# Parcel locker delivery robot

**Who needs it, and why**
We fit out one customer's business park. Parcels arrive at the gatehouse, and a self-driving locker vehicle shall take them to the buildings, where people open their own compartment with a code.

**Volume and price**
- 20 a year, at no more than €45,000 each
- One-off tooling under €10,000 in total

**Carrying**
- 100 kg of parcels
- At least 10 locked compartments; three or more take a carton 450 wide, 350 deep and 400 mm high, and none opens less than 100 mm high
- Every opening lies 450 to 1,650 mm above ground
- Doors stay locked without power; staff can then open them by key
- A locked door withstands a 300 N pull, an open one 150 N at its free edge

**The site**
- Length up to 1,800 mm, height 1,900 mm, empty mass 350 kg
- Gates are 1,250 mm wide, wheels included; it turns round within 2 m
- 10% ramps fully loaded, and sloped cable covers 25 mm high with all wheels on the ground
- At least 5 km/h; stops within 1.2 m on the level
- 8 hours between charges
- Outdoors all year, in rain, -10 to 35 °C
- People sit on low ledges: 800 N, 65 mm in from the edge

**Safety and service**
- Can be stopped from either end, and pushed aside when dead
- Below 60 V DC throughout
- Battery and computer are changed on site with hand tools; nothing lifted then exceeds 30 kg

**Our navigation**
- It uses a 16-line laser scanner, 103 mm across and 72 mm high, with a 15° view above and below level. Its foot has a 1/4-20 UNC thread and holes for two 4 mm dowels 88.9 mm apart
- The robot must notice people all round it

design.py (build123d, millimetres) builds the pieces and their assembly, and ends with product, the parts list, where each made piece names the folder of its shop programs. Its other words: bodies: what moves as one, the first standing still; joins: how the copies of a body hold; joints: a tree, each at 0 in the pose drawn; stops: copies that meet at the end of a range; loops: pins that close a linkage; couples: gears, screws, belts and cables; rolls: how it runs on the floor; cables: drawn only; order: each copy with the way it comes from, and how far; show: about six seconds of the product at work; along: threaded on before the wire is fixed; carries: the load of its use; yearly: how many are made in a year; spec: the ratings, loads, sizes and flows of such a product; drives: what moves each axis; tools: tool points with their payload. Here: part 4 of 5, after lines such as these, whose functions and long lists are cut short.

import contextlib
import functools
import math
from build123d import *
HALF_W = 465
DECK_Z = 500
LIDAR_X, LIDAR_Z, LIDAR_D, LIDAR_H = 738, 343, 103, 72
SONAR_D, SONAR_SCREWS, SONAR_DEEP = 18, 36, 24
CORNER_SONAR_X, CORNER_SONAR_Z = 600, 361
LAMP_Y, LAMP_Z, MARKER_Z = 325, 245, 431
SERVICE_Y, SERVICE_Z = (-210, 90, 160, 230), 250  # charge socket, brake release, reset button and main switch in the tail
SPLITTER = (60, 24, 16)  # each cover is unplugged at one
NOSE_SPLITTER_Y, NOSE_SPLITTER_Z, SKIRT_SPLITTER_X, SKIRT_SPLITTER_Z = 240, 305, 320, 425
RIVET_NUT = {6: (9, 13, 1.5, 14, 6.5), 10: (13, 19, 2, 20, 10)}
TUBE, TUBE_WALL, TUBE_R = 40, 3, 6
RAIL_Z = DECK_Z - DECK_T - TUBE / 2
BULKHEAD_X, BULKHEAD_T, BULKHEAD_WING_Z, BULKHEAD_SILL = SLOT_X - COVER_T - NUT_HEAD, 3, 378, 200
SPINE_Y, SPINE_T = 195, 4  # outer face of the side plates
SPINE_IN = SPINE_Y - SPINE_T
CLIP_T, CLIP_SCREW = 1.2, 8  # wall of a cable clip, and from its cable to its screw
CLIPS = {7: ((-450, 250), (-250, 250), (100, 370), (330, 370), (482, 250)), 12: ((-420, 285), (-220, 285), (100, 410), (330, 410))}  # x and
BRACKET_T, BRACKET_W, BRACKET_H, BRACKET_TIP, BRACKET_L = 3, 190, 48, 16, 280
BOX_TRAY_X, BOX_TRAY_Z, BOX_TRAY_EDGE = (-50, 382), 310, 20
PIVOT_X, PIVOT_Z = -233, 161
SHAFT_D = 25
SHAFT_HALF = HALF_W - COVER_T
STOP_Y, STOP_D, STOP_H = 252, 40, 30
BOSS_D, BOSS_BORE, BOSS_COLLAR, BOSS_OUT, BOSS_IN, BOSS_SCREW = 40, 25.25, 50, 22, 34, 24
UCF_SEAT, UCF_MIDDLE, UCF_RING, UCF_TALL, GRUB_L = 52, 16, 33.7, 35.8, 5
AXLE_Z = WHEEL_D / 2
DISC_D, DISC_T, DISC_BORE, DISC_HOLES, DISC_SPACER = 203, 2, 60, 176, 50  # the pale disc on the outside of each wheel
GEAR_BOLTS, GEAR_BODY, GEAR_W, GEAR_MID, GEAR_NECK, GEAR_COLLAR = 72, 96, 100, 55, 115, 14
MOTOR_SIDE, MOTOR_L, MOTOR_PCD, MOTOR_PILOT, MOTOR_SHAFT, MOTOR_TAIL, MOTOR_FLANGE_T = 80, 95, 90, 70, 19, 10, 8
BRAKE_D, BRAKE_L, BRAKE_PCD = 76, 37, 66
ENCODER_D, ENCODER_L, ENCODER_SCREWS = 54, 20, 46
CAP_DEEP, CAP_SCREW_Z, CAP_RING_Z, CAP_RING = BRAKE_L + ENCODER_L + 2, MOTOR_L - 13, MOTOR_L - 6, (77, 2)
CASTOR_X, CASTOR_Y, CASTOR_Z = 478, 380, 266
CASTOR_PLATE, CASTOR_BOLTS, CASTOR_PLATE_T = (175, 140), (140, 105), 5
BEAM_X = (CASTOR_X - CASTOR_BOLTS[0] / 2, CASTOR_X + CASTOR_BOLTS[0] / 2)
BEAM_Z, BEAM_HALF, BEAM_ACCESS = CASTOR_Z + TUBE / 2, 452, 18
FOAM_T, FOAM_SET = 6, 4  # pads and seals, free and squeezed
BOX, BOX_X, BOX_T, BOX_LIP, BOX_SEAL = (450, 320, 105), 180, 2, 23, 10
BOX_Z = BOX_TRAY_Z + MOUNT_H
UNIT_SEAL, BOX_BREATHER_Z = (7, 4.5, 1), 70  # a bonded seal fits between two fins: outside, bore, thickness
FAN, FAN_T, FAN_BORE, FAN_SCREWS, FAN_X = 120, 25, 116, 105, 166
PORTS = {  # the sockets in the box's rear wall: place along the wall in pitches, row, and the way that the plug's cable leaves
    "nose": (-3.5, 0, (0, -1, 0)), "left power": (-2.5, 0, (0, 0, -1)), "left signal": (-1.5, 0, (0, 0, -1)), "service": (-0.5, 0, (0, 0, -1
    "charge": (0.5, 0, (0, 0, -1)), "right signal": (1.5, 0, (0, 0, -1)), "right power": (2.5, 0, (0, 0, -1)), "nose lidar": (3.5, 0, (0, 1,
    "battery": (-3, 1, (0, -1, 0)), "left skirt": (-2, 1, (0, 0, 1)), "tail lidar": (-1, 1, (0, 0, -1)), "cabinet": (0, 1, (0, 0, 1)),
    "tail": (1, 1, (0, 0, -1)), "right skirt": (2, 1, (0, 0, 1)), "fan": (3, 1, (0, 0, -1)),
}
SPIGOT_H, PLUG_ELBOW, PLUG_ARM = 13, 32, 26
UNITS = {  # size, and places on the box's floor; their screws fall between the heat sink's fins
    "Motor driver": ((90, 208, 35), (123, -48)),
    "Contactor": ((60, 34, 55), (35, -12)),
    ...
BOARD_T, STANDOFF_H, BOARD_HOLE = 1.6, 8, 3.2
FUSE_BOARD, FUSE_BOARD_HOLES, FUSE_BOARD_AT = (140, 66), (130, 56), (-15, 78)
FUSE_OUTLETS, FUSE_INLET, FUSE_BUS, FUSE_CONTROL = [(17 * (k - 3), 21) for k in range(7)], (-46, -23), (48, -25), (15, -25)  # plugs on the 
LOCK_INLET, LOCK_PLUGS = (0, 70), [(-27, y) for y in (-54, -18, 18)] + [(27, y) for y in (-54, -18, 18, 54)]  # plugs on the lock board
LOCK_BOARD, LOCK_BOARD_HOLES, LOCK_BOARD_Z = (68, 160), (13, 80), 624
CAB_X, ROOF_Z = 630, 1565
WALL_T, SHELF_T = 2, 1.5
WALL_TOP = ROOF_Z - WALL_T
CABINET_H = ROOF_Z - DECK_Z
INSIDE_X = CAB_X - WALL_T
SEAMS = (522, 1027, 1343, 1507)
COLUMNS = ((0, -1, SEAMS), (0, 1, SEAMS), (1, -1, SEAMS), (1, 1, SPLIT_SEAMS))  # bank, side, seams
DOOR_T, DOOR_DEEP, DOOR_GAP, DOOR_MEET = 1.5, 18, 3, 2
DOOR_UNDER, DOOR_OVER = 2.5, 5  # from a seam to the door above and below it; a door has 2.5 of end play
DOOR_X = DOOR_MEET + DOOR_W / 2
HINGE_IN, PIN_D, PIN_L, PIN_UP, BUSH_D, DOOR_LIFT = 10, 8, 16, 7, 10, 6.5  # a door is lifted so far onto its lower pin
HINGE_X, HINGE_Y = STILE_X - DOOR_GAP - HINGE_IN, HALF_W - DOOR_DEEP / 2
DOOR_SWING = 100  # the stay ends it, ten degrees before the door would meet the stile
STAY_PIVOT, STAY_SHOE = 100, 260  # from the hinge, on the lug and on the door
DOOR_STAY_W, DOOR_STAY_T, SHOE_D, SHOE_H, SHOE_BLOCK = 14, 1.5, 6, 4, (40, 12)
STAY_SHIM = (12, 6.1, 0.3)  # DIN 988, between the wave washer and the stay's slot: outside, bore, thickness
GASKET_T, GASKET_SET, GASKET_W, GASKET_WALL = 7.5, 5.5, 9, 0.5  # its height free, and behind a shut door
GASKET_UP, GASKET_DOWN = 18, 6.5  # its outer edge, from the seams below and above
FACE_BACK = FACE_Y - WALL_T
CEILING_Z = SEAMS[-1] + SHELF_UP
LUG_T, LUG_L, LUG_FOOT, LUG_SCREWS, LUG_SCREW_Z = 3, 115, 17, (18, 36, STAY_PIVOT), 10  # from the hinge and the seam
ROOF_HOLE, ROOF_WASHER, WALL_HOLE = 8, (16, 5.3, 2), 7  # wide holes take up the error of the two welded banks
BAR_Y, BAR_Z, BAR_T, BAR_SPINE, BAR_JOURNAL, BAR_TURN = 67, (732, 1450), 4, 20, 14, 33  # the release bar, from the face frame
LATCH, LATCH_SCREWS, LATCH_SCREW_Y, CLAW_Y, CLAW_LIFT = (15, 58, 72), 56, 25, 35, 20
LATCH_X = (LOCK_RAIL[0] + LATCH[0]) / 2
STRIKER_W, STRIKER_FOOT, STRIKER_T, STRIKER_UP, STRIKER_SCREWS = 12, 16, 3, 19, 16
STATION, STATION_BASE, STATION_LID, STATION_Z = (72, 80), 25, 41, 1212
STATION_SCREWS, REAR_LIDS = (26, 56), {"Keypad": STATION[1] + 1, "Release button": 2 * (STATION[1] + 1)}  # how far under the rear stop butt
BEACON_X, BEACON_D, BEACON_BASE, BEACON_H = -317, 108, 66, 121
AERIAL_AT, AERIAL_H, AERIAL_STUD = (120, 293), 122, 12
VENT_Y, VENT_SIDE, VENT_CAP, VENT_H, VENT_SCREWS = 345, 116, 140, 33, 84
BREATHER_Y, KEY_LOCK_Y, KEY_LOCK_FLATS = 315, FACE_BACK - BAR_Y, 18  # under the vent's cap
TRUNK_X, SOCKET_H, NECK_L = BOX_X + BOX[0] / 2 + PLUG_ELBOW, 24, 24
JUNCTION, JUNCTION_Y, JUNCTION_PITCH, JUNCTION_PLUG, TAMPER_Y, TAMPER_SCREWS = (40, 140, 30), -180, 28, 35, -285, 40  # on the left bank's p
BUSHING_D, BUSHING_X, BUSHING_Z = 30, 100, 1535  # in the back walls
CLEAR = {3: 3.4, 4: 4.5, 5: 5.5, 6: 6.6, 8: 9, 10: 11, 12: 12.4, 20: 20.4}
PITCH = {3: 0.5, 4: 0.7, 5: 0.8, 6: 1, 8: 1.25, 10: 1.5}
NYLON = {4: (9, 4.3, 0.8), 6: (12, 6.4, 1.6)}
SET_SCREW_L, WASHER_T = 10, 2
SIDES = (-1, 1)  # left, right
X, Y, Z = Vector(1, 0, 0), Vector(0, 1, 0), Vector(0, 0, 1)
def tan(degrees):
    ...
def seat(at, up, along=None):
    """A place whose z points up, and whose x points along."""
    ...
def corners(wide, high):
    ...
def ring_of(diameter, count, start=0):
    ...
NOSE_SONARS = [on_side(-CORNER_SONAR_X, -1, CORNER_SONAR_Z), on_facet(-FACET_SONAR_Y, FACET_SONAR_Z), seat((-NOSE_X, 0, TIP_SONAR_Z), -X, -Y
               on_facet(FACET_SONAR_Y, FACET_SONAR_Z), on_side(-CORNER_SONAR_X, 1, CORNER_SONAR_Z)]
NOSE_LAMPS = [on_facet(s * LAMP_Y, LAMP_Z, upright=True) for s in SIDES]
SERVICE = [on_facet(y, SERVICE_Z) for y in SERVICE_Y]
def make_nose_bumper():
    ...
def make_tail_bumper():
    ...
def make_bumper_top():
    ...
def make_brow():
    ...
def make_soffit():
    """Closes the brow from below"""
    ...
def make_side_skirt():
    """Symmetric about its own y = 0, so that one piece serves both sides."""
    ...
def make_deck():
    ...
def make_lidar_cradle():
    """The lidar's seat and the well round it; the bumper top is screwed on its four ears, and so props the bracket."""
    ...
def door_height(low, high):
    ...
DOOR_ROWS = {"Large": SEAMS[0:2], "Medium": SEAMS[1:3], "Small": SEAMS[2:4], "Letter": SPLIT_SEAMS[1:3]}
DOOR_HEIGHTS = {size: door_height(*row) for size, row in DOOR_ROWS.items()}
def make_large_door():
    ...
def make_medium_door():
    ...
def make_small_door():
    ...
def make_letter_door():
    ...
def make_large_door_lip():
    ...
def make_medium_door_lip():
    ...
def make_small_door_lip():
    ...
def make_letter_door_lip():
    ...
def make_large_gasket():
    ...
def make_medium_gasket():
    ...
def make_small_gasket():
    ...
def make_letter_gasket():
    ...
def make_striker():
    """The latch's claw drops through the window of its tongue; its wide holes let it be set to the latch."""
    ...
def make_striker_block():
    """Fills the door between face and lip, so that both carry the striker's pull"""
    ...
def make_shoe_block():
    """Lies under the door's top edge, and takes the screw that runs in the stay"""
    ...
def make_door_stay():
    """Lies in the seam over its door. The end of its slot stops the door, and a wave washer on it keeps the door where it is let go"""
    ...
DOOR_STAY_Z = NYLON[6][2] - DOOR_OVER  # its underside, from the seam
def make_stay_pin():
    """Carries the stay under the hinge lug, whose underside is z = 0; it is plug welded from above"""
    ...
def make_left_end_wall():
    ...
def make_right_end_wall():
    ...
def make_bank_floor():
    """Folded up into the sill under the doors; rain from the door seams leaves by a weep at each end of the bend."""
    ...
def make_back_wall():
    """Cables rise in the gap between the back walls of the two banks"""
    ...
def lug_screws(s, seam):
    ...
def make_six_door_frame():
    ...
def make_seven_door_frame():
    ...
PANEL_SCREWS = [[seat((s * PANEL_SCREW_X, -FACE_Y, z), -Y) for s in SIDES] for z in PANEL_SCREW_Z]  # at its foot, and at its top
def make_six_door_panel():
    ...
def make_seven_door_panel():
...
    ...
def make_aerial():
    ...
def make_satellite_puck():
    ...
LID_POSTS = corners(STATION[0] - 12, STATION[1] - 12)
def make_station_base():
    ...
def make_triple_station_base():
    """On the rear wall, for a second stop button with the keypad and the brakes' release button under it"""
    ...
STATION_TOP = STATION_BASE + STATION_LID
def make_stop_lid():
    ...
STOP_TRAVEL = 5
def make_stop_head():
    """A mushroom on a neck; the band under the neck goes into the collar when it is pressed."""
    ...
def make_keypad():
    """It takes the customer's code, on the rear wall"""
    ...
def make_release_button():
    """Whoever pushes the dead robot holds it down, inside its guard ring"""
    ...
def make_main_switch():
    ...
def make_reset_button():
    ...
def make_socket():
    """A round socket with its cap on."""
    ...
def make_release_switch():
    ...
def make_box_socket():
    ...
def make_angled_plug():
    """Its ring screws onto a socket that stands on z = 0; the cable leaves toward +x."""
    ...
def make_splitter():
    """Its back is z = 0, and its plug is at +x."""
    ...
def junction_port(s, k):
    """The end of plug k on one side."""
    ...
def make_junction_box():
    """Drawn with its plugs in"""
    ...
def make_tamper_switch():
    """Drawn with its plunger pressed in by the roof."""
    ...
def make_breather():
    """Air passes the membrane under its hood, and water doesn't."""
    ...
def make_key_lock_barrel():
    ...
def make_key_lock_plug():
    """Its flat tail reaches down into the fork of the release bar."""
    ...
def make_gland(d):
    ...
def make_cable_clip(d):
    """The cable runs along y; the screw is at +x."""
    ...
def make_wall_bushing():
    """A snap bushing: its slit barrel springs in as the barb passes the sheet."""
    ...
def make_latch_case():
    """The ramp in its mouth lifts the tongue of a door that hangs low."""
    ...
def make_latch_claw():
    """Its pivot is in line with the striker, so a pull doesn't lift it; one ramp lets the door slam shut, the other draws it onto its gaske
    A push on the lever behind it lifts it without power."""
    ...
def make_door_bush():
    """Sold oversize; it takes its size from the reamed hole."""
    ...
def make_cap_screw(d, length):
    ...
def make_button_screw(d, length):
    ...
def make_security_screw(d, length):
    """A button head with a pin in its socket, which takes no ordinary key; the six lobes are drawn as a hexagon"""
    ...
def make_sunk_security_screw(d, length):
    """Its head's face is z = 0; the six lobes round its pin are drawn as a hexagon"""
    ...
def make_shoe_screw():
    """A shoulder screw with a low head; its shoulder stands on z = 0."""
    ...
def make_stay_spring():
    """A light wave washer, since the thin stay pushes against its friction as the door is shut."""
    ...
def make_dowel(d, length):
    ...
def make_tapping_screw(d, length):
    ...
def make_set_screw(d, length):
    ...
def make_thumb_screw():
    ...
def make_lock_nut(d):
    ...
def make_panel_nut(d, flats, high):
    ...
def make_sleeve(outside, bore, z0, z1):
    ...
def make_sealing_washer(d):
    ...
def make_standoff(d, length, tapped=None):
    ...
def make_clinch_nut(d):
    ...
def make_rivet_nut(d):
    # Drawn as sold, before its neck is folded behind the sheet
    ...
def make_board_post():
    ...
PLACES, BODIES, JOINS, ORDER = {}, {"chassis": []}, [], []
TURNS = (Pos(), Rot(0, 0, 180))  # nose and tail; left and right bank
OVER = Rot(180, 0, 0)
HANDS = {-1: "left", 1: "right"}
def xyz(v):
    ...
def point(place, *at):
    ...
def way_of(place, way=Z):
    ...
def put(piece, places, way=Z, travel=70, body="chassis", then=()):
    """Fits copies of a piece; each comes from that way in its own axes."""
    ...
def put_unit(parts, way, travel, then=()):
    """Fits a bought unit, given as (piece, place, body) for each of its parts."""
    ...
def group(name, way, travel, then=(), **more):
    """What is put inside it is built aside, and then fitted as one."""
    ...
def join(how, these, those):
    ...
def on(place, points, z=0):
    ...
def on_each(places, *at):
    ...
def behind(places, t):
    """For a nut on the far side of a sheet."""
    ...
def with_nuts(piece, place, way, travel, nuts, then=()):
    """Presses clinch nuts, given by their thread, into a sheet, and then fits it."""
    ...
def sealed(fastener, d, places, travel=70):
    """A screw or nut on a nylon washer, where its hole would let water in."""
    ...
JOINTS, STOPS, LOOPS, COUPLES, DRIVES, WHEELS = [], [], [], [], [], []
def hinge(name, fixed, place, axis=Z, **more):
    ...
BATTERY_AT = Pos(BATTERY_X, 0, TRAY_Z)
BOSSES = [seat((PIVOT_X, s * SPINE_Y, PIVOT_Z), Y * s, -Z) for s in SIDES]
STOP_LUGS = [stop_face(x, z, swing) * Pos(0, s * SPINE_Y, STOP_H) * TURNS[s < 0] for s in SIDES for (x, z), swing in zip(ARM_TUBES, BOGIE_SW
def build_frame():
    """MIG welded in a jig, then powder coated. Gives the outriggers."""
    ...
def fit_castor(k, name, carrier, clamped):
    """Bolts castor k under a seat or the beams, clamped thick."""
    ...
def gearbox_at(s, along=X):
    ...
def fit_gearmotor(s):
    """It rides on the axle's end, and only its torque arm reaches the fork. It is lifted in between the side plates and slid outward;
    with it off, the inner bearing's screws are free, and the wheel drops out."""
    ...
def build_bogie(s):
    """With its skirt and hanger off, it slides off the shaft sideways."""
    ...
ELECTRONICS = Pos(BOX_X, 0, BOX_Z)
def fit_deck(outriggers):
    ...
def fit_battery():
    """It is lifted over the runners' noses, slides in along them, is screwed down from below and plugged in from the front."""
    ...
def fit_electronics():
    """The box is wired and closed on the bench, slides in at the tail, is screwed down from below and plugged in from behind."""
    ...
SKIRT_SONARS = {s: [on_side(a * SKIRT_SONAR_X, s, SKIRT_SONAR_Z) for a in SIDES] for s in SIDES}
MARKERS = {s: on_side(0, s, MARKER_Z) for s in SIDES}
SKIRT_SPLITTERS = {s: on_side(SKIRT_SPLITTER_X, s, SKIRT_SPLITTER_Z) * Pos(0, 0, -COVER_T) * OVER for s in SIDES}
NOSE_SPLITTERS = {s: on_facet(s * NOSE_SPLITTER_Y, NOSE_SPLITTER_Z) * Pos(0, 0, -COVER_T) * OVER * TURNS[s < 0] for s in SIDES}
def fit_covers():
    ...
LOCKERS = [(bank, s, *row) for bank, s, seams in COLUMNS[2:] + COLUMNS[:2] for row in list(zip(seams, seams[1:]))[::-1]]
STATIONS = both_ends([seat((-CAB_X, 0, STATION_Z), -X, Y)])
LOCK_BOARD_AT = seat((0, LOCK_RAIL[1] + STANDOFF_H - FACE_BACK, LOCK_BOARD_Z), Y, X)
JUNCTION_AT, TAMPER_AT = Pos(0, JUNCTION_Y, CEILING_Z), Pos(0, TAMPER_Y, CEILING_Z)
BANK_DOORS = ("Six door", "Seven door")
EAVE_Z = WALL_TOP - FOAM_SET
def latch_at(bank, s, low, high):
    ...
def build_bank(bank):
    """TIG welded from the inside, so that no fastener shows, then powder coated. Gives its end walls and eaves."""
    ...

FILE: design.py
def close_seams(left, right):
    """A strip behind each end's seam, and over it one seal from side to side."""
    for k, turn in enumerate(TURNS):
        at, (walls, eaves) = turn * Pos(-INSIDE_X, 0, 0), ([ours[k], theirs[1 - k]] for ours, theirs in zip(left, right))
        nuts = [seat((WALL_T, y, STATION_Z + z), X) for y, z in corners(*STATION_SCREWS)]
        strip = with_nuts("Seam strip", at, Z, CABINET_H, {4: nuts})
        join("glue", strip, walls)
        join("glue", put("Roof seal", [at * Pos(0, 0, EAVE_Z)]), eaves + strip)
    put("Roof spacer", on(Pos(), EAVE_SCREWS, EAVE_Z))


def fit_locks(bank):
    """Latches, release bar and board are built and tried on their panel, which goes in from the front."""
    turn, bar, claws = TURNS[bank], f"{HANDS[SIDES[bank]]} release", {}
    board = turn * LOCK_BOARD_AT
    with group(f"{HANDS[SIDES[bank]]} lock panel", way_of(turn, -Y), 120):
        join("weld", put(f"{BANK_DOORS[bank]} panel", [turn]), put("Lock rail", [turn * Pos(0, -FACE_BACK, 0)], Y))
        for number, locker in enumerate(LOCKERS, 1):
            if locker[0] == bank:
                latch, s, claw = latch_at(*locker), locker[1], f"claw {number}"
                parts = put_unit([("Latch case", latch, "chassis"), ("Latch claw", latch, claw)], way_of(latch, X * s), 30)
                put("Latch screw", [latch * seat((s * LATCH[0] / 2, LATCH_SCREW_Y, k * LATCH_SCREWS / 2), X * s) for k in SIDES])
                hinge(claw, "chassis", latch * Pos(0, CLAW_Y, 0), way_of(latch, -X), range=[0, CLAW_LIFT])
                DRIVES.append({"joint": claw, "by": parts, "rated": 0.15, "peak": 0.3, "speed": 200})
                claws[claw] = (s, parts[1])
        for k, (bracket, screws) in enumerate(zip(BAR_BRACKETS, BAR_BRACKET_SCREWS)):
            put("Bar bracket", [turn * bracket], travel=20)
            put("Bar screw", [turn * screw for screw in screws])
            if not k:
                wings = put(f"{BANK_DOORS[bank]} bar", [turn * Pos(0, -KEY_LOCK_Y, 0)], travel=12, body=bar, then=[way_of(turn, Y * 40)])
        put("Board post", on(board, corners(*LOCK_BOARD_HOLES), -STANDOFF_H))
        put("Lock board", [board])
        put("Board screw", on(board, corners(*LOCK_BOARD_HOLES), BOARD_T))
    put("Door frame screw", [turn * screw for screws in PANEL_SCREWS for screw in screws])
    hinge(bar, "chassis", turn * Pos(0, -KEY_LOCK_Y, BAR_Z[1]), range=[-BAR_TURN, BAR_TURN], after=dict.fromkeys(claws, CLAW_LIFT))
    STOPS.extend({"joint": bar, "at": -s * BAR_TURN, "between": [*wings, claw]} for s, claw in dict(claws.values()).items())


def fit_lug(bank, s, seam, stay=None):
    """Its pin and the stay's pin are TIG welded into it."""
    at = TURNS[bank] * Pos(s * HINGE_X, -HINGE_Y, seam)
    pivot = at * Pos(-s * STAY_PIVOT, 0, 0)
    with group(f"lug {len(PLACES.get('Hinge pin', [])) + 1}", Z, 10, then=[way_of(at, -Y * 60)]):
        lug = put(f"{HANDS[s].title()} hinge lug", [at])
        pins = put("Hinge pin", [at * Pos(0, 0, PIN_UP - PIN_L)], travel=20)
        if stay:
            put("Door stay", [pivot * Pos(0, 0, DOOR_STAY_Z) * TURNS[s > 0]], -Z, 20, stay)
            pins += put("Stay pin", [pivot * Pos(0, 0, -LUG_T / 2)], -Z, 20)
        join("weld", pins, lug)
    put("Lug screw", [TURNS[bank] * screw * Pos(0, 0, LUG_T) for screw in lug_screws(s, seam)])
    return pivot


def hang_door(number, bank, s, low, high):
    """It is let down onto the pin below it; the lug above is let into it and screwed on."""
    turn, name, stay, height = TURNS[bank], f"door {number}", f"stay {number}", door_height(low, high)
    size = next(size for size, tall in DOOR_HEIGHTS.items() if tall == height)
    middle = low + DOOR_UNDER + height / 2
    leaf = turn * seat((s * DOOR_X, -HALF_W, middle), Y, X * s)
    striker = turn * Pos(s * LATCH_X, DOOR_DEEP - HALF_W, middle)
    shoe = turn * Pos(s * (HINGE_X - STAY_SHOE), -HINGE_Y, high - DOOR_OVER)
    claw = BODIES[f"claw {number}"][0]
    with group(name, Z, DOOR_LIFT, then=[way_of(turn, -Y * 60)], aside={claw: [0, 0, 8 + DOOR_LIFT]}):
        shell = put(f"{size} door", [leaf], body=name)
        blocks = put("Striker block", [leaf * Pos(LATCH_X - DOOR_X, 0, DOOR_T)], body=name) + put("Shoe block", [shoe * Pos(0, 0, -DOOR_T)], Y, body=name)
        join("glue", blocks, shell)  # one-part epoxy, which cures in the powder oven
        lip = put(f"{size} door lip", [leaf * Pos(0, 0, DOOR_DEEP - DOOR_T)], body=name)
        join("weld", lip, shell)  # TIG stitches, then powder coat
        bushes = [turn * seat((s * HINGE_X, -HINGE_Y, middle + k * height / 2), Z * k) for k in SIDES]
        join("press", put("Door bush", bushes, travel=10, body=name), shell)
        join("glue", put(f"{size} gasket", [turn * seat((s * DOOR_X, DOOR_DEEP - HALF_W, (low + GASKET_UP + high - GASKET_DOWN) / 2), Y, X * s)], body=name), lip)
        catch = put("Striker", [striker], Y, body=name)
        put("Striker screw", [striker * seat((0, STRIKER_T, k * STRIKER_SCREWS / 2), Y) for k in SIDES], body=name)
    put("Stay washer", [shoe], body=name)
    pivot = fit_lug(bank, s, high, stay)
    on_stay = shoe * Pos(0, 0, NYLON[6][2] + DOOR_STAY_T)
    shim = put("Stay shim", [on_stay], body=name)
    put("Stay spring", [on_stay * Pos(0, 0, STAY_SHIM[2])], body=name)
    screw = put("Shoe screw", [shoe], body=name)
    hinge(name, "chassis", bushes[0], Z * s, range=[0, DOOR_SWING], after={f"claw {number}": CLAW_LIFT}, holds_by=[*catch, claw])
    hinge(stay, "chassis", pivot, Z * s, holds_by=shim + BODIES[stay])
    LOOPS.append({"between": [stay, name], "at": xyz(shoe.position), "axis": [0, 0, 1], "type": "slot", "along": xyz(way_of(turn, -X * s))})
    STOPS.append({"joint": name, "at": DOOR_SWING, "between": screw + BODIES[stay]})


ROOF = Pos(0, 0, ROOF_Z)


def fit_roof():
    put("Junction box", [JUNCTION_AT])
    put("Tamper switch", [TAMPER_AT])
    put("Post cap screw", on(Pos(), POST_CAP_SCREWS, CEILING_Z + 4))
    with group("roof", Z, 140):
        roof = put("Roof", [Pos(0, 0, WALL_TOP)])
        beacon = ROOF * Pos(BEACON_X, 0, 0)
        put("Beacon base", [beacon], travel=30)
        put("Panel nut M20", behind([beacon], WALL_T))
        put("Beacon lens", [beacon])
        put("Aerial", on(ROOF, [AERIAL_AT]))
        put("Satellite puck", [ROOF])
        put("Panel nut M12", behind(on(ROOF, [AERIAL_AT, (0, 0)]), WALL_T))
        for s, hand in HANDS.items():
            vent, breather, lock = on(ROOF, [(0, s * y) for y in (VENT_Y, BREATHER_Y, KEY_LOCK_Y)])
            put("Breather", [breather])
            put_unit([("Key lock barrel", lock, "chassis"), ("Key lock plug", lock, f"{hand} release")], Z, 130)
            put("Panel nut M20", behind([breather, lock], WALL_T), travel=130)
            collar = put("Vent collar", [vent])
            join("glue", collar, roof)  # bedded in MS polymer
            put("Vent screw", behind(on(vent, corners(VENT_SCREWS, VENT_SCREWS)), WALL_T))
            join("press", put("Vent insert", [vent * Pos(0, 0, VENT_SEAT)]), collar)  # knurled, and melted in rather than pressed
            put("Vent cap", [vent * Pos(0, 0, VENT_SEAT)])
            put("Thumb screw", [vent * Pos(0, 0, VENT_H)])
    put("Roof washer", on(ROOF, ROOF_SCREWS))
    put("Roof screw", on(ROOF, ROOF_SCREWS, ROOF_WASHER[2]))


def fit_stations(walls):
    for end, station, piece, lids, wall in zip(("front", "rear"), STATIONS, ("Station base", "Triple station base"), ({}, REAR_LIDS), walls):
        button, out = f"{end} stop button", way_of(station)
        with group(f"{end} station", out, 40):
            base = put(piece, [station])
            put("Cable gland M12", [station * OVER])
            put("Panel nut M12", [station * Pos(0, 0, 3)])
        join("glue", base, [wall])  # bedded in MS polymer
        sealed("Station screw", 4, on(station, corners(*STATION_SCREWS), 3))
        lid, head = put_unit([("Stop lid", station, "chassis"), ("Stop head", station, button)], out, 40)
        for name, drop in lids.items():
            put(name, [station * Pos(0, drop, 0)], travel=40)
        for drop in (0, *lids.values()):
            put("Station lid screw", on(station * Pos(0, drop, 0), LID_POSTS, STATION_BASE + 5))
        JOINTS.append({"name": button, "type": "slide", "on": "chassis", "moves": button, "at": xyz(station.position), "axis": xyz(-out), "range": [0, STOP_TRAVEL]})
        STOPS.append({"joint": button, "at": STOP_TRAVEL, "between": [head, lid]})


def build():
    outriggers = build_frame()
    stops = on_each(STOP_LUGS, 0, STOP_Y - SPINE_Y, 0)
    put("Rubber stop", stops, -Z)
    put("Lock nut M8", on_each(stops, 0, 0, SPINE_T))
    put("Pivot shaft", [seat((PIVOT_X, 0, PIVOT_Z), Y)], travel=2 * SHAFT_HALF)
    put("Set screw", [boss * seat((SHAFT_D / 2 + SET_SCREW_L, 0, -BOSS_SCREW), X) for boss in BOSSES])
    for s in SIDES:
        build_bogie(s)
    for k, (s, hand) in enumerate(HANDS.items(), 2):
        fit_castor(k, f"rear {hand}", "chassis", TUBE_WALL)
        for x, beam in zip(BEAM_X, ("Castor beam-1", "Castor beam-2")):
            join("snap", put("Beam plug", [Pos(x, s * CASTOR_Y + a * CASTOR_BOLTS[1] / 2, BEAM_Z + TUBE / 2) for a in SIDES], travel=20), [beam])
    fit_battery()
    fit_electronics()
    for s in SIDES:
        fit_gearmotor(s)
    fit_covers()
    fit_deck(outriggers)
    banks = [build_bank(bank) for bank in (0, 1)]
    close_seams(*banks)
    for bank in (0, 1):
        fit_locks(bank)
    for bank, s, seams in COLUMNS:
        fit_lug(bank, s, seams[0])
    for number, locker in list(enumerate(LOCKERS, 1))[::-1]:
        hang_door(number, *locker)
    fit_roof()
    fit_stations(banks[0][0])


build()


# Cables

CABLES = []
UNDER_LID = BOX_Z + BOX[2] - 14
UNDER_BEAMS = CLIPS[7][0][1]


def cable(d, *corners, finish="black rubber", body="chassis", moving=0):
    """Runs straight from corner to corner, with bends of up to five diameters. So many corners at its end are moving with the body."""
    ends = [Vector(c) for c in corners]
    ways = [(b - a).normalized() for a, b in zip(ends, ends[1:])]
    wanted = [0, *(5 * d * tan(a.get_angle(b) / 2) for a, b in zip(ways, ways[1:])), 0]
    share = [min(1, (b - a).length / (u + v + 1e-6)) for a, b, u, v in zip(ends, ends[1:], wanted, wanted[1:])]
    through = [(0, ends[0], ways[0])]
    for k in range(1, len(ways)):
        cut = wanted[k] * min(share[k - 1], share[k])
        through += [(k, ends[k] - ways[k - 1] * cut, ways[k - 1]), (k, ends[k] + ways[k] * cut, ways[k])]
    through.append((len(ways), ends[-1], ways[-1]))
    kept = [a for a, b in zip(through, through[1:]) if (b[1] - a[1]).length > 0.5] + through[-1:]
    CABLES.append({"d": d, "finish": finish, "through": [[body if k >= len(ends) - moving else "chassis", xyz(p), xyz(way)] for k, p, way in kept]})


def terminal(name, dx=0, dy=0, k=0):
    """A point on the top of a unit in the box."""
    size, *places = UNITS[name]
    return point(ELECTRONICS * Pos(*places[k]), dx, dy, BOX_T + size[2])


def fuse_plug(at):
    return point(ELECTRONICS * Pos(*FUSE_BOARD_AT), *at, STANDOFF_H + BOARD_T)


def level(p, z):
    return Vector(p.X, p.Y, z)


def link(d, a, b, finish):
    """A bow from terminal to terminal, under the box's lid."""
    cable(d, a, level(a, UNDER_LID), level(b, UNDER_LID), b, finish=finish)


def pigtail(d, port, end, finish, shift=0):
    """From the back of a socket to a terminal in the box."""
    start, bend = (point(ELECTRONICS * BOX_PORTS[port], shift, 0, -NECK_L - deep) for deep in (0, 22))
    rise = [level(bend, UNDER_LID)] if PORTS[port][1] == 0 else []
    cable(d, start, bend, *rise, level(end, UNDER_LID), end, finish=finish)


def plug_end(place):
    return point(place, PLUG_ARM, 0, PLUG_ELBOW)


def box_plug(port):
    return plug_end(ELECTRONICS * BOX_PORTS[port])


def lead_in(place, deep, shift=0, far=28):
    """The last two corners of a cable that comes to the back of a sonar, lamp or switch."""
    return [point(place, shift, 0, -deep - far), point(place, shift, 0, -deep)]


def into(splitter, far=50):
    return [point(splitter, SPLITTER[0] / 2 + out, 0, SPLITTER[2] / 2) for out in (far, 0)]


def out_of(splitter, k, far=28):
    return [point(splitter, 11 * k, 0, SPLITTER[2] + up) for up in (0, far)]


def along_clips(d, s):
    """Forward along a side plate, from behind the box to the nose's bulkhead."""
    y, (low, high) = s * (SPINE_IN - CLIP_T - d / 2), (CLIPS[d][0][1], CLIPS[d][2][1])
    return [(TRUNK_X, y, high), (-50, y, high), (-170, y, low)], y, low


def wire_box():
    red, yellow, blue, grey, orange = (f"{colour} plastic" for colour in ("red", "yellow", "blue", "grey", "orange"))
    outlets = dict(zip(("relay", "nose", "left skirt", "cabinet", "right skirt", "tail", "fan"), map(fuse_plug, FUSE_OUTLETS)))
    pigtail(7, "battery", terminal("Contactor", 20, -8), orange)
    link(7, terminal("Contactor", -20, -8), terminal("Motor driver", -30, -40), red)
    link(5, terminal("Contactor", 20, 8), terminal("Fuse block", -20), red)
    pigtail(5, "charge", terminal("Charge relay", 22), orange)
    link(5, terminal("Charge relay", 8), terminal("Fuse block", 38), red)
    pigtail(3, "charge", terminal("Charge relay", -8, 10), yellow, -6)  # the charger's pilot supply, to the coil
    pigtail(3, "charge", terminal("Motor driver", 30, 20), yellow, 6)  # the bridge in the charger's plug, to the inhibit input
    link(3, terminal("Charge relay", -20, -10), terminal("Safety relay"), yellow)
    link(4, terminal("Fuse block", -38), terminal("Converter 12 V", -39, 12), red)
    link(4, terminal("Fuse block", -30), terminal("Converter 24 V", -30, -12), red)
    link(4, terminal("Converter 24 V", -39, 18), fuse_plug(FUSE_INLET), red)
    link(3, terminal("Converter 24 V", -39, 8), terminal("Release battery", 60), red)
    link(4, terminal("Converter 12 V", -39, -18), terminal("Computer", 70, -44), yellow)
    link(3, terminal("Converter 12 V", -30, -8), terminal("Router", -36, -24), yellow)
    link(4, terminal("Router", -42, 24), terminal("Computer", -79, 44), blue)
    link(3, terminal("Computer", 79, -20), terminal("Motor driver", -36, -70), grey)
    link(3, terminal("Computer", 79, 10), terminal("Inertial unit"), grey)
    link(3, terminal("Computer", 60, 44), fuse_plug(FUSE_BUS), grey)
    link(4, terminal("Computer", 72, 44), fuse_plug(FUSE_CONTROL), grey)
    link(3, outlets.pop("relay"), terminal("Safety relay", -42), red)
    link(3, terminal("Safety relay", -28), terminal("Contactor", 0, 10), yellow)
    link(4, terminal("Safety relay", -14), terminal("Motor driver", -20, 60), yellow)
    for k, port in enumerate(("nose lidar", "tail lidar")):
        pigtail(4, port, terminal("Lidar interface", 36, 0, k), grey)
        link(3, terminal("Converter 12 V", -20 + 10 * k, 18), terminal("Lidar interface", 0, -24, k), yellow)
        link(4, terminal("Lidar interface", -20, 24, k), terminal("Router", 10 + 20 * k, 10), blue)
    for port, outlet in outlets.items():
        pigtail(4, port, outlet, grey)
    for s, hand in HANDS.items():
        pigtail(6, f"{hand} power", terminal("Motor driver", -10, 25 * s - 20), orange)
        pigtail(4, f"{hand} signal", terminal("Motor driver", 10, 25 * s + 40), grey)
        pigtail(3, f"{hand} signal", terminal("Brake relay", 20, 8 * s), red, 6)  # the brake's coil
    link(4, terminal("Motor driver", -34, 90), terminal("Brake relay", 6, -8), red)
    pigtail(3, "battery", terminal("Computer", 79, -32), grey, 6)  # the management board's CAN pair
    pigtail(3, "cabinet", terminal("Computer", 79, 26), grey, -3)  # the tamper switch, to an input
    pigtail(3, "cabinet", terminal("Safety relay", 14), yellow, -6)  # the stop loop
    pigtail(3, "cabinet", terminal("Router", 42, -20), "black plastic", 6)  # both aerials' coaxial pair
    pigtail(3, "service", terminal("Safety relay", 28), yellow, -6)
    pigtail(3, "service", terminal("Fuse block", 20), red)
    link(3, terminal("Release battery", 40), terminal("Brake relay", -22), red)
    pigtail(3, "service", terminal("Brake relay", -10, -8), red, 6)  # out to the release switch, and back
    pigtail(3, "cabinet", terminal("Brake relay", -10, 8), red, 3)  # out to the stop buttons and the release button, and back


def wire_drives():
    (power_z, plug), (signal_z, _) = MOTOR_PLUGS
    for s, hand in HANDS.items():
        motor, arm = gearbox_at(s) * motor_face(), f"{hand} bogie"
        power, signal = box_plug(f"{hand} power"), box_plug(f"{hand} signal")
        cable(9, power, level(power, AXLE_Z - 25), (280, s * 40, AXLE_Z - 25), *(point(motor, 0, plug + out, power_z) for out in (62, 0)), finish="orange plastic", body=arm, moving=2)
        cable(7, signal, level(signal, AXLE_Z + 5), (290, s * 50, AXLE_Z + 5), *(point(motor, 0, plug + out, signal_z) for out in (36, 0)), body=arm, moving=2)
        notch = 3.5 - BRAKE_D / 2  # encoder and brake are plugged into the motor's tail, under the cap
        cable(3, *(point(motor, -3, y, MOTOR_L + z) for y, z in ((8 - ENCODER_D / 2, BRAKE_L + 12), (notch, BRAKE_L + 12), (notch, 0))), body=arm, moving=3)
        cable(3, *(point(motor, 3, y, MOTOR_L + z) for y, z in ((8 - BRAKE_D / 2, 28), (notch, 18), (notch, 0))), body=arm, moving=3)
    fan, fan_z = box_plug("fan"), BOX_TRAY_Z - BRACKET_T - FAN_T / 2
    cable(4, fan, level(fan, UNDER_BEAMS + 8), (350, fan.Y, UNDER_BEAMS + 8), (300, 30, fan_z), (FAN_X + FAN / 2, 30, fan_z))
    run, y, z = along_clips(12, -1)
    battery = plug_end(BATTERY_AT * BATTERY_PORT)
    cable(12, box_plug("battery"), *run, (battery.X, y, z), battery, finish="orange plastic")


def wire_covers():
    def to_nose(port, s):
        run, y, z = along_clips(7, s)
        return [box_plug(port), *run, (-540, y, z)]

    def to_tail(port, s):
        start, (_, y, z) = box_plug(port), along_clips(7, s)
        return [start, level(start, 335), (475, s * 80, 290), (TRUNK_X - 10, y, z), (600, y, z)]

    for end, turn, run, s in zip(("nose", "tail"), TURNS, (to_nose, to_tail), SIDES):
        over_flange = [(-610, 140, LIDAR_Z + 28), (-590, 50, LIDAR_Z + 28), (-610, 0, LIDAR_Z + 6), (LIDAR_D / 2 - LIDAR_X, 0, LIDAR_Z + 6)]
        cable(7, *run(f"{end} lidar", -s), *(point(turn, *p) for p in over_flange))
        splitter, sonars = turn * NOSE_SPLITTERS[-1], [turn * p for p in NOSE_SONARS]
        cable(7, *run(end, s), point(turn, -660, -110, NOSE_SPLITTER_Z + 4), *into(splitter))
        cable(4, *out_of(splitter, -1), point(turn, -620, -330, CORNER_SONAR_Z - 20), *lead_in(sonars[0], SONAR_DEEP, 3))
        for a, b in zip(sonars, sonars[1:]):
            cable(4, *lead_in(a, SONAR_DEEP, -3)[::-1], *lead_in(b, SONAR_DEEP, 3))
        for k, lamp in enumerate(NOSE_LAMPS):
            cable(3, *out_of(splitter, k, 20), *lead_in(turn * lamp, 0, far=20))
    tail, service, charge = TURNS[1], box_plug("service"), box_plug("charge")
    cable(7, service, level(service, SERVICE_Z - 12), (610, -40, SERVICE_Z - 12), point(tail, -680, 110, 290), *into(tail * NOSE_SPLITTERS[1]))
    for k, place in enumerate(SERVICE[1:]):
        cable(3, *out_of(tail * NOSE_SPLITTERS[1], 1 - k, 66), *lead_in(tail * place, NECK_L, far=40))
    slack = [(x, y, BULKHEAD_SILL + 15) for x, y in ((540, -120), (660, -120), (640, 120))]  # the tail is set down beside the robot on it
    cable(9, charge, level(charge, BULKHEAD_SILL + 15), *slack, *lead_in(tail * SERVICE[0], NECK_L, far=70))
    for s, hand in HANDS.items():
        start, splitter, (front, rear) = box_plug(f"{hand} skirt"), SKIRT_SPLITTERS[s], SKIRT_SONARS[s]
        cable(7, start, level(start, RAIL_Z), (TRUNK_X, s * 340, RAIL_Z), *into(splitter, TRUNK_X - SKIRT_SPLITTER_X - SPLITTER[0] / 2))
        cable(4, *out_of(splitter, 1), *lead_in(rear, SONAR_DEEP, 3))
        over_tyre = [(x, s * (HALF_W - 12), MARKER_Z + 14) for x in (120, -120)]
        cable(4, *lead_in(rear, SONAR_DEEP, -3)[::-1], *over_tyre, *lead_in(front, SONAR_DEEP))
        cable(3, *out_of(splitter, -1, 16), *lead_in(MARKERS[s], 0))


def wire_cabinet():
    def from_junction(s, k, far, x, z):
        """From a plug of the junction box, through the left bank's bushing at that place in its bore."""
        port = JUNCTION_AT * junction_port(s, k)
        return [port.position, point(port, 0, 0, far), (s * BUSHING_X + x, -90, BUSHING_Z + z)], s * BUSHING_X + x, BUSHING_Z + z

    trunk = JUNCTION_AT * junction_port(1, 0)
    cable(12, box_plug("cabinet"), (TRUNK_X, 0, DECK_Z + 200), (BUSHING_X, 14, SEAMS[2]), (BUSHING_X, 15, BUSHING_Z + 6), (BUSHING_X, trunk.position.Y, trunk.position.Z), trunk.position)
    for s, k, far, station in ((-1, 4, 75, STATIONS[0]), (1, 1, 70, STATIONS[1])):
        run, x, z = from_junction(s, k, far, 7 * s, 6 * s)
        cable(5, *run, (x, -2, z), (s * 500, -8, STATION_Z), (s * 560, 0, STATION_Z), point(station, 0, 0, STATION_BASE + 6))
    for s, drop in zip(SIDES, REAR_LIDS.values()):
        cable(3, *(point(STATIONS[1], 3 * s, y, z) for y, z in ((14, STATION_BASE + 6), (14, 12), (drop, 12), (drop, STATION_TOP - 3))))
    puck, beacon = (0, 0, ROOF_Z - AERIAL_STUD), (BEACON_X, 0, ROOF_Z - NECK_L)
    for d, k, far, at, end in ((3, 2, 45, (0, 8), puck), (4, 3, 60, (-7, 3), beacon)):  # slack loops, on which the roof is lifted
        run, x, z = from_junction(-1, k, far, *at)
        cable(d, *run, (x, 12, z), ((x + end[0]) / 2, 12, SEAMS[2]), (end[0], 0, SEAMS[2]), end)
    run, x, z = from_junction(1, 2, 25, -7, 8)
    aerial = Vector(*AERIAL_AT, ROOF_Z - AERIAL_STUD)
    cable(3, *run[:2], (x - 8, -150, z + 4), *run[2:], (x, 90, z), (330, 150, CEILING_Z + 12), (330, aerial.Y, CEILING_Z + 12), level(aerial, CEILING_Z + 12), aerial)
    tamper = JUNCTION_AT * junction_port(1, 4)
    cable(3, tamper.position, point(tamper, 0, 0, 20), (75, TAMPER_Y, CEILING_Z + 20), (13, TAMPER_Y, CEILING_Z + 20))

    left = JUNCTION_AT * junction_port(-1, 0)
    run, x, z = from_junction(-1, 1, 30, 7, 0)
    feeds = ([left.position, point(left, 0, 0, 18), (-73, -58, left.position.Z)], [*run, (x, 58, z)])
    for bank, (turn, feed) in enumerate(zip(TURNS, feeds)):
        board = turn * LOCK_BOARD_AT
        inlet = point(LOCK_BOARD_AT, *LOCK_INLET, BOARD_T)
        loop = [(-58, Vector(feed[-1]).Z), (-58, inlet.Z), (-140, inlet.Z), (-140, SEAMS[1]), (-230, SEAMS[1]), (-230, inlet.Z), (inlet.Y, inlet.Z)]  # it lets the panel come out
        cable(5, *feed, *(point(turn, 0, y, z) for y, z in loop))
        for s in SIDES:
            latches = [latch_at(*locker) for locker in LOCKERS[::-1] if locker[:2] == (bank, s)]
            for k, (latch, plug) in enumerate(zip(latches, [plug for plug in LOCK_PLUGS if plug[0] * s > 0])):
                out = 34 + 6 * k
                cable(3, *(point(board, *plug, BOARD_T + up) for up in (0, out)), *(point(latch, 0, LATCH[1] + up) for up in (out, 0)), finish="grey plastic")


wire_box()
wire_drives()
wire_covers()
wire_cabinet()


if __name__ == "__main__":
    def placed(piece, shape):
        return [place * shape for place in PLACES[piece]]

    assembly = Compound(children=[
        *placed("Side plate", make_side_plate()),  # Side plate
        *placed("Battery tray", make_battery_tray()),  # Battery tray
        *placed("Box tray", make_box_tray()),  # Box tray
        *placed("Castor beam", make_castor_beam()),  # Castor beam
        *placed("Bulkhead", make_bulkhead()),  # Bulkhead
        *placed("Gusset", make_gusset()),  # Gusset
        *placed("Beam cap", make_beam_cap()),  # Beam cap
        *placed("End cross tube", make_end_cross_tube()),  # End cross tube
        *placed("Middle cross tube", make_middle_cross_tube()),  # Middle cross tube
        *placed("Deck rail", make_deck_rail()),  # Deck rail
        *placed("Stop lug", make_stop_lug()),  # Stop lug
        *placed("Pivot boss", make_pivot_boss()),  # Pivot boss
        *placed("Bumper bow", make_bumper_bow()),  # Bumper bow
        *placed("Battery runner", make_battery_runner()),  # Battery runner
        *placed("Ballast plate", make_ballast_plate()),  # Ballast plate
        *placed("Long outrigger", make_long_outrigger()),  # Long outrigger
        *placed("Short outrigger", make_short_outrigger()),  # Short outrigger
        *placed("Brow bracket", make_brow_bracket()),  # Brow bracket
        *placed("Rivet nut M6", make_rivet_nut(6)),  # Rivet nut M6
        *placed("Rivet nut M10", make_rivet_nut(10)),  # Rivet nut M10
        *placed("Cable clip", make_cable_clip(7)),  # Cable clip
        *placed("Clip screw", make_button_screw(4, 8)),  # Clip screw
        *placed("Battery lead clip", make_cable_clip(12)),  # Battery lead clip
        *placed("Rubber stop", make_rubber_stop()),  # Rubber stop
        *placed("Lock nut M8", make_lock_nut(8)),  # Lock nut M8
        *placed("Pivot shaft", make_pivot_shaft()),  # Pivot shaft
        *placed("Set screw", make_set_screw(8, SET_SCREW_L)),  # Set screw
        *placed("Arm plate", make_arm_plate()),  # Arm plate

        *placed("Arm tube", make_arm_tube()),  # Arm tube
        *placed("Castor seat", make_castor_seat()),  # Castor seat
        *placed("Bearing housing", make_bearing_housing()),  # Bearing housing
        *placed("Bearing ring", make_bearing_ring()),  # Bearing ring
        *placed("Bearing screw", make_button_screw(10, 40)),  # Bearing screw
        *placed("Lock nut M10", make_lock_nut(10)),  # Lock nut M10
        *placed("Axle", make_axle()),  # Axle
        *placed("Key", make_key()),  # Key
        *placed("Hub", make_hub()),  # Hub
        *placed("Rim half", make_rim_half()),  # Rim half
        *placed("Drive tyre", make_drive_tyre()),  # Drive tyre
        *placed("Wheel screw", make_cap_screw(8, 16)),  # Wheel screw
        *placed("Disc spacer", make_disc_spacer()),  # Disc spacer
        *placed("Wheel disc", make_wheel_disc()),  # Wheel disc
        *placed("Disc screw", make_button_screw(8, 12)),  # Disc screw
        *placed("Grub screw", make_set_screw(6, GRUB_L)),  # Grub screw
        *placed("Gearbox housing", make_gearbox_housing()),  # Gearbox housing
        *placed("Gearbox output", make_gearbox_output()),  # Gearbox output
        *placed("Gearbox input", make_gearbox_input()),  # Gearbox input
        *placed("Torque arm", make_torque_arm()),  # Torque arm
        *placed("Gearbox screw", make_button_screw(8, 12)),  # Gearbox screw
        *placed("Torque bush", make_torque_bush()),  # Torque bush
        *placed("Torque sleeve", make_torque_sleeve()),  # Torque sleeve
        *placed("Torque shell", make_torque_shell()),  # Torque shell
        *placed("Torque eye", make_torque_eye()),  # Torque eye
        *placed("Motor stator", make_motor_stator()),  # Motor stator
        *placed("Motor rotor", make_motor_rotor()),  # Motor rotor
        *placed("Motor screw", make_cap_screw(5, 20)),  # Motor screw
        *placed("Cap ring", make_o_ring(*CAP_RING)),  # Cap ring
        *placed("Brake body", make_brake_body()),  # Brake body
        *placed("Brake disc", make_brake_disc()),  # Brake disc
        *placed("Brake screw", make_cap_screw(4, 45)),  # Brake screw
        *placed("Encoder case", make_encoder_case()),  # Encoder case
        *placed("Encoder disc", make_encoder_disc()),  # Encoder disc
        *placed("Encoder screw", make_cap_screw(3, 10)),  # Encoder screw
        *placed("Brake cap", make_brake_cap()),  # Brake cap
        *placed("Brake cap screw", make_button_screw(4, 10)),  # Brake cap screw
        *placed("Torque screw", make_cap_screw(10, 50)),  # Torque screw
        *placed("Castor plate", make_castor_plate()),  # Castor plate
        *placed("Castor fork", make_castor_fork()),  # Castor fork
        *placed("Castor axle", make_castor_axle()),  # Castor axle
        *placed("Castor rim", make_castor_rim()),  # Castor rim
        *placed("Castor tyre", make_castor_tyre()),  # Castor tyre
        *placed("Castor screw", make_cap_screw(10, 30)),  # Castor screw
        *placed("Pivot hanger", make_pivot_hanger()),  # Pivot hanger
        *placed("Frame screw", make_cap_screw(6, 20)),  # Frame screw
        *placed("Beam plug", make_beam_plug()),  # Beam plug
        *placed("Battery", make_battery()),  # Battery
        *placed("Battery pad", make_battery_pad()),  # Battery pad
        *placed("Battery strap", make_battery_strap()),  # Battery strap
        *placed("Battery plug", make_angled_plug()),  # Battery plug
        *placed("Fan", make_fan()),  # Fan
        *placed("Fan screw", make_button_screw(4, 30)),  # Fan screw
        *placed("Electronics box", make_electronics_box()),  # Electronics box
        *placed("Box rim", make_box_rim()),  # Box rim
        *placed("Lid standoff", make_standoff(4, BOX_T + FOAM_SET)),  # Lid standoff
        *placed("Board standoff", make_standoff(3, STANDOFF_H, 4)),  # Board standoff
        *placed("Box socket", make_box_socket()),  # Box socket
        *placed("Panel nut M20", make_panel_nut(20, 24, 3)),  # Panel nut M20
        *placed("Rubber mount", make_rubber_mount()),  # Rubber mount
        *placed("Sealing washer M6", make_sealing_washer(6)),  # Sealing washer M6
        *placed("Lock nut M6", make_lock_nut(6)),  # Lock nut M6
        *placed("Heat sink", make_heat_sink()),  # Heat sink
        *placed("Motor driver", make_motor_driver()),  # Motor driver
        *placed("Contactor", make_contactor()),  # Contactor
        *placed("Fuse block", make_fuse_block()),  # Fuse block
        *placed("Computer", make_computer()),  # Computer
        *placed("Router", make_router()),  # Router
        *placed("Lidar interface", make_lidar_interface()),  # Lidar interface
        *placed("Converter 24 V", make_converter_24_v()),  # Converter 24 V
        *placed("Converter 12 V", make_converter_12_v()),  # Converter 12 V
        *placed("Safety relay", make_safety_relay()),  # Safety relay
        *placed("Release battery", make_release_battery()),  # Release battery
        *placed("Inertial unit", make_inertial_unit()),  # Inertial unit
        *placed("Brake relay", make_brake_relay()),  # Brake relay
        *placed("Charge relay", make_charge_relay()),  # Charge relay
        *placed("Unit seal", make_sleeve(*UNIT_SEAL[:2], 0, UNIT_SEAL[2])),  # Unit seal
        *placed("Unit screw", make_button_screw(4, 14)),  # Unit screw
        *placed("Fuse board", make_fuse_board()),  # Fuse board
        *placed("Board screw", make_button_screw(3, 5)),  # Board screw
        *placed("Box gasket", make_box_gasket()),  # Box gasket
        *placed("Box lid", make_box_lid()),  # Box lid
        *placed("Lid screw", make_button_screw(4, 8)),  # Lid screw
        *placed("Mount screw", make_button_screw(6, 8)),  # Mount screw
        *placed("Box plug", make_angled_plug()),  # Box plug
        *placed("Hatch", make_hatch()),  # Hatch
        *placed("Hatch ear", make_hatch_ear()),  # Hatch ear
        *placed("Lidar bracket", make_lidar_bracket()),  # Lidar bracket
        *placed("Lidar cradle", make_lidar_cradle()),  # Lidar cradle
        *placed("Lidar dowel", make_sleeve(4, 0, 0, 12)),  # Lidar dowel
        *placed("Nose bumper", make_nose_bumper()),  # Nose bumper
        *placed("Bumper top", make_bumper_top()),  # Bumper top
        *placed("Splitter", make_splitter()),  # Splitter
        *placed("Sonar", make_sonar()),  # Sonar
        *placed("Sonar screw", make_tapping_screw(2.9, 9.5)),  # Sonar screw
        *placed("Nose lamp", make_lamp()),  # Nose lamp
        *placed("Lamp screw", make_tapping_screw(3.5, 13)),  # Lamp screw
        *placed("Cover screw", make_button_screw(6, 20)),  # Cover screw
        *placed("Cradle screw", make_tapping_screw(3.5, 13)),  # Cradle screw
        *placed("Lidar case", make_lidar_case()),  # Lidar case
        *placed("Lidar window", make_lidar_window()),  # Lidar window
        *placed("Lidar screw", make_cap_screw(6.35, 22.2)),  # Lidar screw
        *placed("Brow", make_brow()),  # Brow
        *placed("Soffit", make_soffit()),  # Soffit
        *placed("Tail bumper", make_tail_bumper()),  # Tail bumper
        *placed("Tail lamp", make_lamp()),  # Tail lamp
        *placed("Charge socket", make_socket()),  # Charge socket
        *placed("Release switch", make_release_switch()),  # Release switch
        *placed("Reset button", make_reset_button()),  # Reset button
        *placed("Main switch", make_main_switch()),  # Main switch
        *placed("Skirt stay", make_skirt_stay()),  # Skirt stay
        *placed("Stay screw", make_cap_screw(6, 16)),  # Stay screw
        *placed("Side skirt", make_side_skirt()),  # Side skirt
        *placed("Side marker", make_lamp()),  # Side marker
        *placed("Shaft washer", make_sleeve(20, 10.5, 0, WASHER_T)),  # Shaft washer
        *placed("Shaft screw", make_button_screw(10, 20)),  # Shaft screw
        *placed("Deck", make_deck()),  # Deck
        *placed("Cable gland M20", make_gland(20)),  # Cable gland M20
        *placed("Centring cone", make_centring_cone()),  # Centring cone
        *placed("Cone screw", make_button_screw(6, 30)),  # Cone screw
        *placed("Bank floor", make_bank_floor()),  # Bank floor
        *placed("Back wall", make_back_wall()),  # Back wall
        *placed("Clinch nut M5", make_clinch_nut(5)),  # Clinch nut M5
        *placed("Divider", make_divider()),  # Divider
        *placed("Post foot", make_post_foot()),  # Post foot
        *placed("Clinch nut M4", make_clinch_nut(4)),  # Clinch nut M4
        *placed("Post cap", make_post_cap()),  # Post cap
        *placed("Left end wall", make_left_end_wall()),  # Left end wall
        *placed("Right end wall", make_right_end_wall()),  # Right end wall
        *placed("Shelf", make_shelf()),  # Shelf
        *placed("Six door frame", make_six_door_frame()),  # Six door frame
        *placed("Eave", make_eave()),  # Eave
        *placed("Wall bushing", make_wall_bushing()),  # Wall bushing
        *placed("Bank bolt", make_button_screw(10, 25)),  # Bank bolt
        *placed("Seven door frame", make_seven_door_frame()),  # Seven door frame
        *placed("Seam strip", make_seam_strip()),  # Seam strip
        *placed("Roof seal", make_roof_seal()),  # Roof seal
        *placed("Roof spacer", make_sleeve(ROOF_WASHER[0], CLEAR[5], 0, FOAM_SET)),  # Roof spacer
        *placed("Six door panel", make_six_door_panel()),  # Six door panel
        *placed("Lock rail", make_lock_rail()),  # Lock rail
        *placed("Latch case", make_latch_case()),  # Latch case
        *placed("Latch claw", make_latch_claw()),  # Latch claw
        *placed("Latch screw", make_button_screw(4, 20)),  # Latch screw
        *placed("Bar bracket", make_bar_bracket()),  # Bar bracket
        *placed("Bar screw", make_button_screw(3, 6)),  # Bar screw
        *placed("Six door bar", make_six_door_bar()),  # Six door bar
        *placed("Board post", make_board_post()),  # Board post
        *placed("Lock board", make_lock_board()),  # Lock board
        *placed("Door frame screw", make_security_screw(4, 8)),  # Door frame screw
        *placed("Seven door panel", make_seven_door_panel()),  # Seven door panel
        *placed("Seven door bar", make_seven_door_bar()),  # Seven door bar
        *placed("Left hinge lug", make_left_hinge_lug()),  # Left hinge lug
        *placed("Hinge pin", make_dowel(PIN_D, PIN_L)),  # Hinge pin
        *placed("Lug screw", make_sunk_security_screw(4, 10)),  # Lug screw
        *placed("Right hinge lug", make_right_hinge_lug()),  # Right hinge lug
        *placed("Large door", make_large_door()),  # Large door
        *placed("Striker block", make_striker_block()),  # Striker block
        *placed("Shoe block", make_shoe_block()),  # Shoe block
        *placed("Large door lip", make_large_door_lip()),  # Large door lip
        *placed("Door bush", make_door_bush()),  # Door bush
        *placed("Large gasket", make_large_gasket()),  # Large gasket
        *placed("Striker", make_striker()),  # Striker
        *placed("Striker screw", make_button_screw(4, 12)),  # Striker screw
        *placed("Stay washer", make_sealing_washer(6)),  # Stay washer
        *placed("Door stay", make_door_stay()),  # Door stay
        *placed("Stay pin", make_stay_pin()),  # Stay pin
        *placed("Stay shim", make_sleeve(*STAY_SHIM[:2], 0, STAY_SHIM[2])),  # Stay shim
        *placed("Stay spring", make_stay_spring()),  # Stay spring
        *placed("Shoe screw", make_shoe_screw()),  # Shoe screw
        *placed("Medium door", make_medium_door()),  # Medium door
        *placed("Medium door lip", make_medium_door_lip()),  # Medium door lip
        *placed("Medium gasket", make_medium_gasket()),  # Medium gasket
        *placed("Small door", make_small_door()),  # Small door
        *placed("Small door lip", make_small_door_lip()),  # Small door lip
        *placed("Small gasket", make_small_gasket()),  # Small gasket
        *placed("Letter door", make_letter_door()),  # Letter door
        *placed("Letter door lip", make_letter_door_lip()),  # Letter door lip
        *placed("Letter gasket", make_letter_gasket()),  # Letter gasket
        *placed("Junction box", make_junction_box()),  # Junction box
        *placed("Tamper switch", make_tamper_switch()),  # Tamper switch
        *placed("Post cap screw", make_button_screw(4, 10)),  # Post cap screw
        *placed("Roof", make_roof()),  # Roof
        *placed("Beacon base", make_beacon_base()),  # Beacon base
        *placed("Beacon lens", make_beacon_lens()),  # Beacon lens
        *placed("Aerial", make_aerial()),  # Aerial
        *placed("Satellite puck", make_satellite_puck()),  # Satellite puck
        *placed("Panel nut M12", make_panel_nut(12, 17, 4)),  # Panel nut M12
        *placed("Breather", make_breather()),  # Breather
        *placed("Key lock barrel", make_key_lock_barrel()),  # Key lock barrel
        *placed("Key lock plug", make_key_lock_plug()),  # Key lock plug
        *placed("Vent collar", make_vent_collar()),  # Vent collar
        *placed("Vent screw", make_tapping_screw(3.5, 13)),  # Vent screw
        *placed("Vent insert", make_sleeve(9, 8, -12, 0)),  # Vent insert
        *placed("Vent cap", make_vent_cap()),  # Vent cap
        *placed("Thumb screw", make_thumb_screw()),  # Thumb screw
        *placed("Roof washer", make_sleeve(*ROOF_WASHER[:2], 0, ROOF_WASHER[2])),  # Roof washer
        *placed("Roof screw", make_security_screw(5, 12)),  # Roof screw
        *placed("Station base", make_station_base()),  # Station base
        *placed("Cable gland M12", make_gland(12)),  # Cable gland M12
        *placed("Sealing washer M4", make_sealing_washer(4)),  # Sealing washer M4
        *placed("Station screw", make_button_screw(4, 10)),  # Station screw
        *placed("Stop lid", make_stop_lid()),  # Stop lid
        *placed("Stop head", make_stop_head()),  # Stop head
        *placed("Station lid screw", make_tapping_screw(3.5, 16)),  # Station lid screw
        *placed("Triple station base", make_triple_station_base()),  # Triple station base
        *placed("Keypad", make_keypad()),  # Keypad
        *placed("Release button", make_release_button()),  # Release button
    ])


TEAL, PALE, BLACK, STEEL = "#4fa9b8 paint", "light grey paint", "#1c1d20 paint", "bright steel"
SHEET, MILD = "aluminium 5052-H32", "mild steel S235"


def made(material, finish, *names, **more):
    return {name: {"folder": name.lower().replace(" ", "_"), "material": material, "finish": finish, **more} for name in names}


def standard(size, *names, **more):
    return {name: {"bought": size, **more} for name in names}


def bought(what, material, finish, grams, threads=()):
    return {"bought": what, "material": material, "finish": finish, "grams": grams, **({"threads": list(threads)} if threads else {})}


def thread(male, d, z0, z1, points=((0, 0),), pitch=None, place=Pos()):
    return [{"male": male, "d": d, "pitch": pitch or PITCH[d], "from": xyz(point(place, x, y, z0)), "to": xyz(point(place, x, y, z1))} for x, y in points]


def cased(name, what, finish, grams):
    return {name: bought(what, "aluminium", finish, grams, thread(False, 4, 0, 9, unit_holes(UNITS[name][0])))}


def neck_thread(length, d=20):
    return thread(True, d, 0, -length, pitch=1.5)


def rivet_nut(d, grip, grams):
    *_, long, tapped = RIVET_NUT[d]
    return {f"Rivet nut M{d}": bought(f"blind rivet nut M{d}, flat head, sheet {grip}, steel", "steel", "zinc steel", grams, thread(False, d, tapped - long, -long))}


BEARING = "sealed ball bearing in a square flange housing, UCF205 pattern, bore 25"
CASTOR = "swivel castor 230 x 65, puncture-proof tyre, plate 175 x 140, 200 kg"
GEARBOX = "right-angle gearbox 40:1, 160 N m, back-drivable, hollow shaft 25, input 19, sealed"
BONDED_BUSH = "bonded rubber-metal bush 10 x 25, outer tube 35 and inner tube 40 long, 2 kN radial"
MOTOR = "brushless motor 48 V 500 W, 3000 rpm, 1.6 N m, flange 80, Hall sensors, IP65"
BRAKE = "spring-applied brake 2 N m, 24 V 15 W, bore 10, 76 x 37, flange"
ENCODER = "incremental encoder 1024 lines, 5 V, bore 10 with a flat"
SCANNER = "16-line lidar VLP-16, 12 V 8 W, 103 x 72"
STOP = "emergency stop, 38 mm head, turn to release, three break contacts 24 V 3 A, in its lid"
LOCK = "solenoid locker latch 24 V 1 A, locked without power, with flared mouth, door switch, ejector and hand release lever"
KEY_LOCK = "key cylinder M20 with flats, dust shutter and floating flat tail, turns both ways, key out in the middle only, IP65"
DOOR_SEAL = f"self-adhesive hollow D seal {GASKET_W} x {GASKET_T}, wall {GASKET_WALL}, 8 N a metre when squeezed to {GASKET_SET}, cut to length"
PLUG = "round angled plug with a screw ring, for a socket M20, IP67"
CASTOR_NAMES = [(end, hand) for end in ("front", "rear") for hand in HANDS.values()]

product = {
    "name": "Parcel locker delivery robot",
    "yearly": 20,
    "pieces": {
        **made(MILD, BLACK, "Side plate", "Battery tray", "Box tray", "Battery runner", "Ballast plate", "Castor beam", "Bulkhead", "Gusset", "Beam cap", "End cross tube", "Middle cross tube", "Deck rail",
               "Long outrigger", "Short outrigger", "Brow bracket", "Stop lug", "Pivot boss", "Hatch", "Hatch ear", "Lidar bracket", "Bumper bow", "Arm plate", "Arm tube", "Castor seat"),
        **made("hardened shaft steel", STEEL, "Pivot shaft"),
        **made("steel C45", "zinc steel", "Axle", "Hub"),
        **made(MILD, BLACK, "Pivot hanger", "Skirt stay", "Battery strap", "Torque arm", "Torque eye"),
        **made("aluminium 6061-T6", "black anodised aluminium", "Brake cap"),
        **made("aluminium 6063-T6", "black anodised aluminium", "Heat sink"),
        **made(SHEET, "aluminium", "Wheel disc"),
        **made(SHEET, BLACK, "Electronics box", "Box rim", "Box lid"),
        **made("foam", "black foam", "Box gasket"),
        **made("FR4", "green", "Fuse board", "Lock board"),
        **made(SHEET, BLACK, "Nose bumper", "Tail bumper", "Bumper top", "Brow", "Soffit", "Side skirt", "Deck"),
        **made("PA12", "black plastic", "Lidar cradle"),
        **made("PA12", "#8d9296 plastic", "Vent collar", "Vent cap"),
        **made("aluminium 6061-T6", "aluminium", "Centring cone", "Striker block", "Shoe block"),
        **made(SHEET, TEAL, "Bank floor", "Left end wall", "Right end wall", "Eave", "Seam strip", "Roof"),
        **made(SHEET, "#3a3c40 paint", "Back wall", "Divider", "Shelf", "Six door frame", "Seven door frame", "Post foot", "Post cap"),
        **made(SHEET, PALE, *[f"{size} door lip" for size in DOOR_ROWS]),
        **made(SHEET, TEAL, *[f"{size} door" for size in DOOR_ROWS], inside=PALE),
        **made("stainless steel 304", "stainless steel", "Striker", "Left hinge lug", "Right hinge lug", "Door stay", "Stay pin"),
        **made(MILD, "#3a3c40 paint", "Lock rail", "Six door panel", "Seven door panel"),
        **made(MILD, "zinc steel", "Six door bar", "Seven door bar", "Bar bracket"),

        "Bearing housing": bought(BEARING, "cast iron", "#1b2f52 paint", 745),
        "Bearing ring": bought(BEARING, "bearing steel 100Cr6", STEEL, 86, [t for grub in GRUBS for t in thread(False, 6, -0.7, -GRUB_L, place=grub)]),
        "Drive tyre": bought("ribbed tyre 4.00-8, 4 ply, with tube and bent valve, 400 x 100, 230 kg", "rubber", "black rubber", 2030),
        "Rim half": bought("pressed steel half of a split rim 2.50-8, pilot 50, 4 holes on 100", "steel", "#2a2b2e paint", 1150),
        "Key": bought("parallel key DIN6885 A 8 x 7 x 40, steel C45", "steel C45", STEEL, 17),
        "Disc spacer": bought("hexagon spacer M8, 50 long, with a stud and a tapped hole", "steel", "zinc steel", 58, thread(True, 8, 0, -16) + thread(False, 8, DISC_SPACER, DISC_SPACER - 14)),
        "Gearbox housing": bought(GEARBOX, "aluminium", "dark grey paint", 2600, thread(False, 5, 0, -14, ring_of(MOTOR_PCD, 4, 45), place=motor_face()) + thread(False, 8, 0, 12, ring_of(GEAR_BOLTS, 4))),
        "Gearbox output": bought(GEARBOX, "steel", STEEL, 1050, thread(False, 8, -2.5, -SET_SCREW_L, place=COLLAR_SCREW)),
        "Gearbox input": bought(GEARBOX, "steel", STEEL, 390),
        "Motor stator": bought(MOTOR, "aluminium and steel", "black paint", 1900, thread(False, 4, MOTOR_L, MOTOR_L - 11, BRAKE_SCREWS) + [t for screw in CAP_SCREWS for t in thread(False, 4, -4, -12, place=screw)]),
        "Motor rotor": bought(MOTOR, "steel", STEEL, 900),
